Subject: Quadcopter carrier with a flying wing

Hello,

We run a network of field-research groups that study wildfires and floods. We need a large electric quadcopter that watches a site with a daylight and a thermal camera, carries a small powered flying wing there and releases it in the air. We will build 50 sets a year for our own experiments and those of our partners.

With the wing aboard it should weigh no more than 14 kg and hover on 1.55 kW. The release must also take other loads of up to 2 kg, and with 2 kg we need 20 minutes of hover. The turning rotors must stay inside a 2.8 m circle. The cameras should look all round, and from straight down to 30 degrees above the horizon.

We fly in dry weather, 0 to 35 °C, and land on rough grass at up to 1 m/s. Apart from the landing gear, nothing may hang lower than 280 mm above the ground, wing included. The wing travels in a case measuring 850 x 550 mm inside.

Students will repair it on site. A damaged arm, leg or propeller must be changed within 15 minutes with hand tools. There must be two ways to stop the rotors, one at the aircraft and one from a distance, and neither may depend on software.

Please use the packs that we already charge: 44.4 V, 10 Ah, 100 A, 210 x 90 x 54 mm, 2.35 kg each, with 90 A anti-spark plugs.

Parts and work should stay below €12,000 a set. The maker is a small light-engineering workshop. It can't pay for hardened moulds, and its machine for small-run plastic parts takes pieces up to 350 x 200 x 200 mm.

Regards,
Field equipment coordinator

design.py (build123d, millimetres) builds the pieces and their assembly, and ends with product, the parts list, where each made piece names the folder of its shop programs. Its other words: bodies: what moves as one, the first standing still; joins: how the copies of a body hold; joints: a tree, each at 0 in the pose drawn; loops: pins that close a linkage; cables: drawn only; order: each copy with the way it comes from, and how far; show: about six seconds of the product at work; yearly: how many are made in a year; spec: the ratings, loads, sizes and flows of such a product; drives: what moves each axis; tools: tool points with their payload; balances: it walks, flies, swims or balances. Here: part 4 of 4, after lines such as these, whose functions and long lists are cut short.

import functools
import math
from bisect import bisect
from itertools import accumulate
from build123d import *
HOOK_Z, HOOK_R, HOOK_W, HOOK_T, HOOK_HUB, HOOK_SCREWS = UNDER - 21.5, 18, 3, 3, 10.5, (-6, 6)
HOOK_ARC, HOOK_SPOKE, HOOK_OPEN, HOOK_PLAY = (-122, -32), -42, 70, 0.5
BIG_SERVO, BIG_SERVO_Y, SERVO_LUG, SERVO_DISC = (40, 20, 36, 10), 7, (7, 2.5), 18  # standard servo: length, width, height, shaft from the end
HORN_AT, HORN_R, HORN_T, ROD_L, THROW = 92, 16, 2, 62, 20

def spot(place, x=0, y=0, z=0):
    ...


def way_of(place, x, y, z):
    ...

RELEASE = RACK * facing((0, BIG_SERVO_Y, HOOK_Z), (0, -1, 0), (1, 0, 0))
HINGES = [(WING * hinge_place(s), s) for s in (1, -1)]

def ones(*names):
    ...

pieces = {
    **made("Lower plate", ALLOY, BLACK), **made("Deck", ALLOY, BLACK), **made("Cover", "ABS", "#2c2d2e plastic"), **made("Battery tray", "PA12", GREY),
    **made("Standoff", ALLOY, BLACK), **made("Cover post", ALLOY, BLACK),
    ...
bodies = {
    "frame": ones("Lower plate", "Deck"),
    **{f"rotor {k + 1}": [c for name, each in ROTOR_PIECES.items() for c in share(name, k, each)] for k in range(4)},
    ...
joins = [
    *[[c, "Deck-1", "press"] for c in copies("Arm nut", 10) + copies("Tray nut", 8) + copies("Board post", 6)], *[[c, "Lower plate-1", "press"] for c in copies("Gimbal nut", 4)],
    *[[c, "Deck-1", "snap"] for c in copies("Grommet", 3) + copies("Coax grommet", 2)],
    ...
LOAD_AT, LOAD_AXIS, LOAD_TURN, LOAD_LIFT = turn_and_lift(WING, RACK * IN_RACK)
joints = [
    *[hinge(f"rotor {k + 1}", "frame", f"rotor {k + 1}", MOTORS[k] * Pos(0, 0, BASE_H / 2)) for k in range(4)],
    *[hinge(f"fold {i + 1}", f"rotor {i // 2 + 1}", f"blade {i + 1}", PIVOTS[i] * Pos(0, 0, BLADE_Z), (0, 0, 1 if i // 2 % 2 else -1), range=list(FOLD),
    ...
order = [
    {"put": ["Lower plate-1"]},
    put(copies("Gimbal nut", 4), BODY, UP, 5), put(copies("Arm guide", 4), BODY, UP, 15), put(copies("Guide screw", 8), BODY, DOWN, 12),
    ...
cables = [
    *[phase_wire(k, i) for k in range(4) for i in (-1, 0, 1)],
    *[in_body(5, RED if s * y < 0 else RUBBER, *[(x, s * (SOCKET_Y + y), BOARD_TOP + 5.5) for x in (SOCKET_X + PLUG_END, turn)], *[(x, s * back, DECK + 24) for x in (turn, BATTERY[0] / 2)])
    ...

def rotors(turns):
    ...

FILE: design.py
product = {
    "name": "Quadcopter carrier drone with flying wing",
    "yearly": 50,
    "pieces": pieces,
    "bodies": bodies,
    "joins": joins,
    "joints": joints,
    "loops": [{"between": [f"{hand} pushrod", f"{hand} elevon"], "at": spot(h, 0, s * HORN_AT, HORN_R), "axis": way_of(h, 0, 1, 0)} for hand, (h, s) in zip(("right", "left"), HINGES)],
    "drives": [
        # 0.112 N m an ampere: hover takes 39 N and 1.5 N m a rotor at 2100 rpm; full throttle gives 97 N at 3300 rpm, 2.5 times the weight.
        *[{"joint": f"rotor {k}", "by": [f"Stator-{k}", f"Bell-{k}"], "rated": 2.2, "peak": 3.8, "speed": 19800} for k in range(1, 5)],
        {"joint": "pan", "by": ones("Pan stator", "Pan rotor"), "rated": 0.12, "peak": 0.2, "speed": 180},
        {"joint": "tilt", "by": ones("Tilt rotor", "Tilt stator"), "rated": 0.08, "peak": 0.14, "speed": 180},
        {"joint": "release", "by": ones("Release servo", "Servo disc"), "rated": 0.4, "peak": 1, "speed": 350},
        {"joint": "nose propeller", "by": ones("Nose stator", "Nose bell"), "rated": 0.1, "peak": 0.15, "speed": 96000},
        *[{"joint": f"{hand} servo", "by": [f"Elevon servo-{k}", f"Servo arm-{k}"], "rated": 0.1, "peak": 0.25, "speed": 400} for k, hand in ((1, "right"), (2, "left"))]],
    "tools": [{"on": "Release hook-1", "at": spot(RELEASE, 0, -HOOK_R, BIG_SERVO_Y), "payload_kg": 2}],
    "balances": True,
    "cables": cables,
    "order": order,
    "show": [
        {"move": {"release": HOOK_OPEN, "launch.slide": 80, "launch.turn": LOAD_TURN}, "seconds": 1},
        {"move": {"launch.slide": LOAD_LIFT}, "seconds": 0.8},
        {"move": {"release": 0}, "seconds": 0.4},
        {"move": {**rotors(2), "pan": 60, "tilt": 50}, "seconds": 1.2, "steady": True},
        {"move": {**rotors(4), "pan": -45, "tilt": -45}, "seconds": 1.2, "steady": True},
        {"move": {**rotors(5), "pan": 0, "tilt": -10, "release": HOOK_OPEN}, "seconds": 0.6, "steady": True},
        {"move": {**rotors(6), "launch.slide": 170, "right servo": -THROW, "left servo": -THROW}, "seconds": 0.6, "steady": True},
        {"move": {**rotors(7), "tilt": -45, "launch.slide": 40, "nose propeller": 1440, "right servo": THROW, "left servo": 0}, "seconds": 0.6, "steady": True}],
    "spec": {"grams": 14000, "volts": 44.4, "watts": 1550},
}
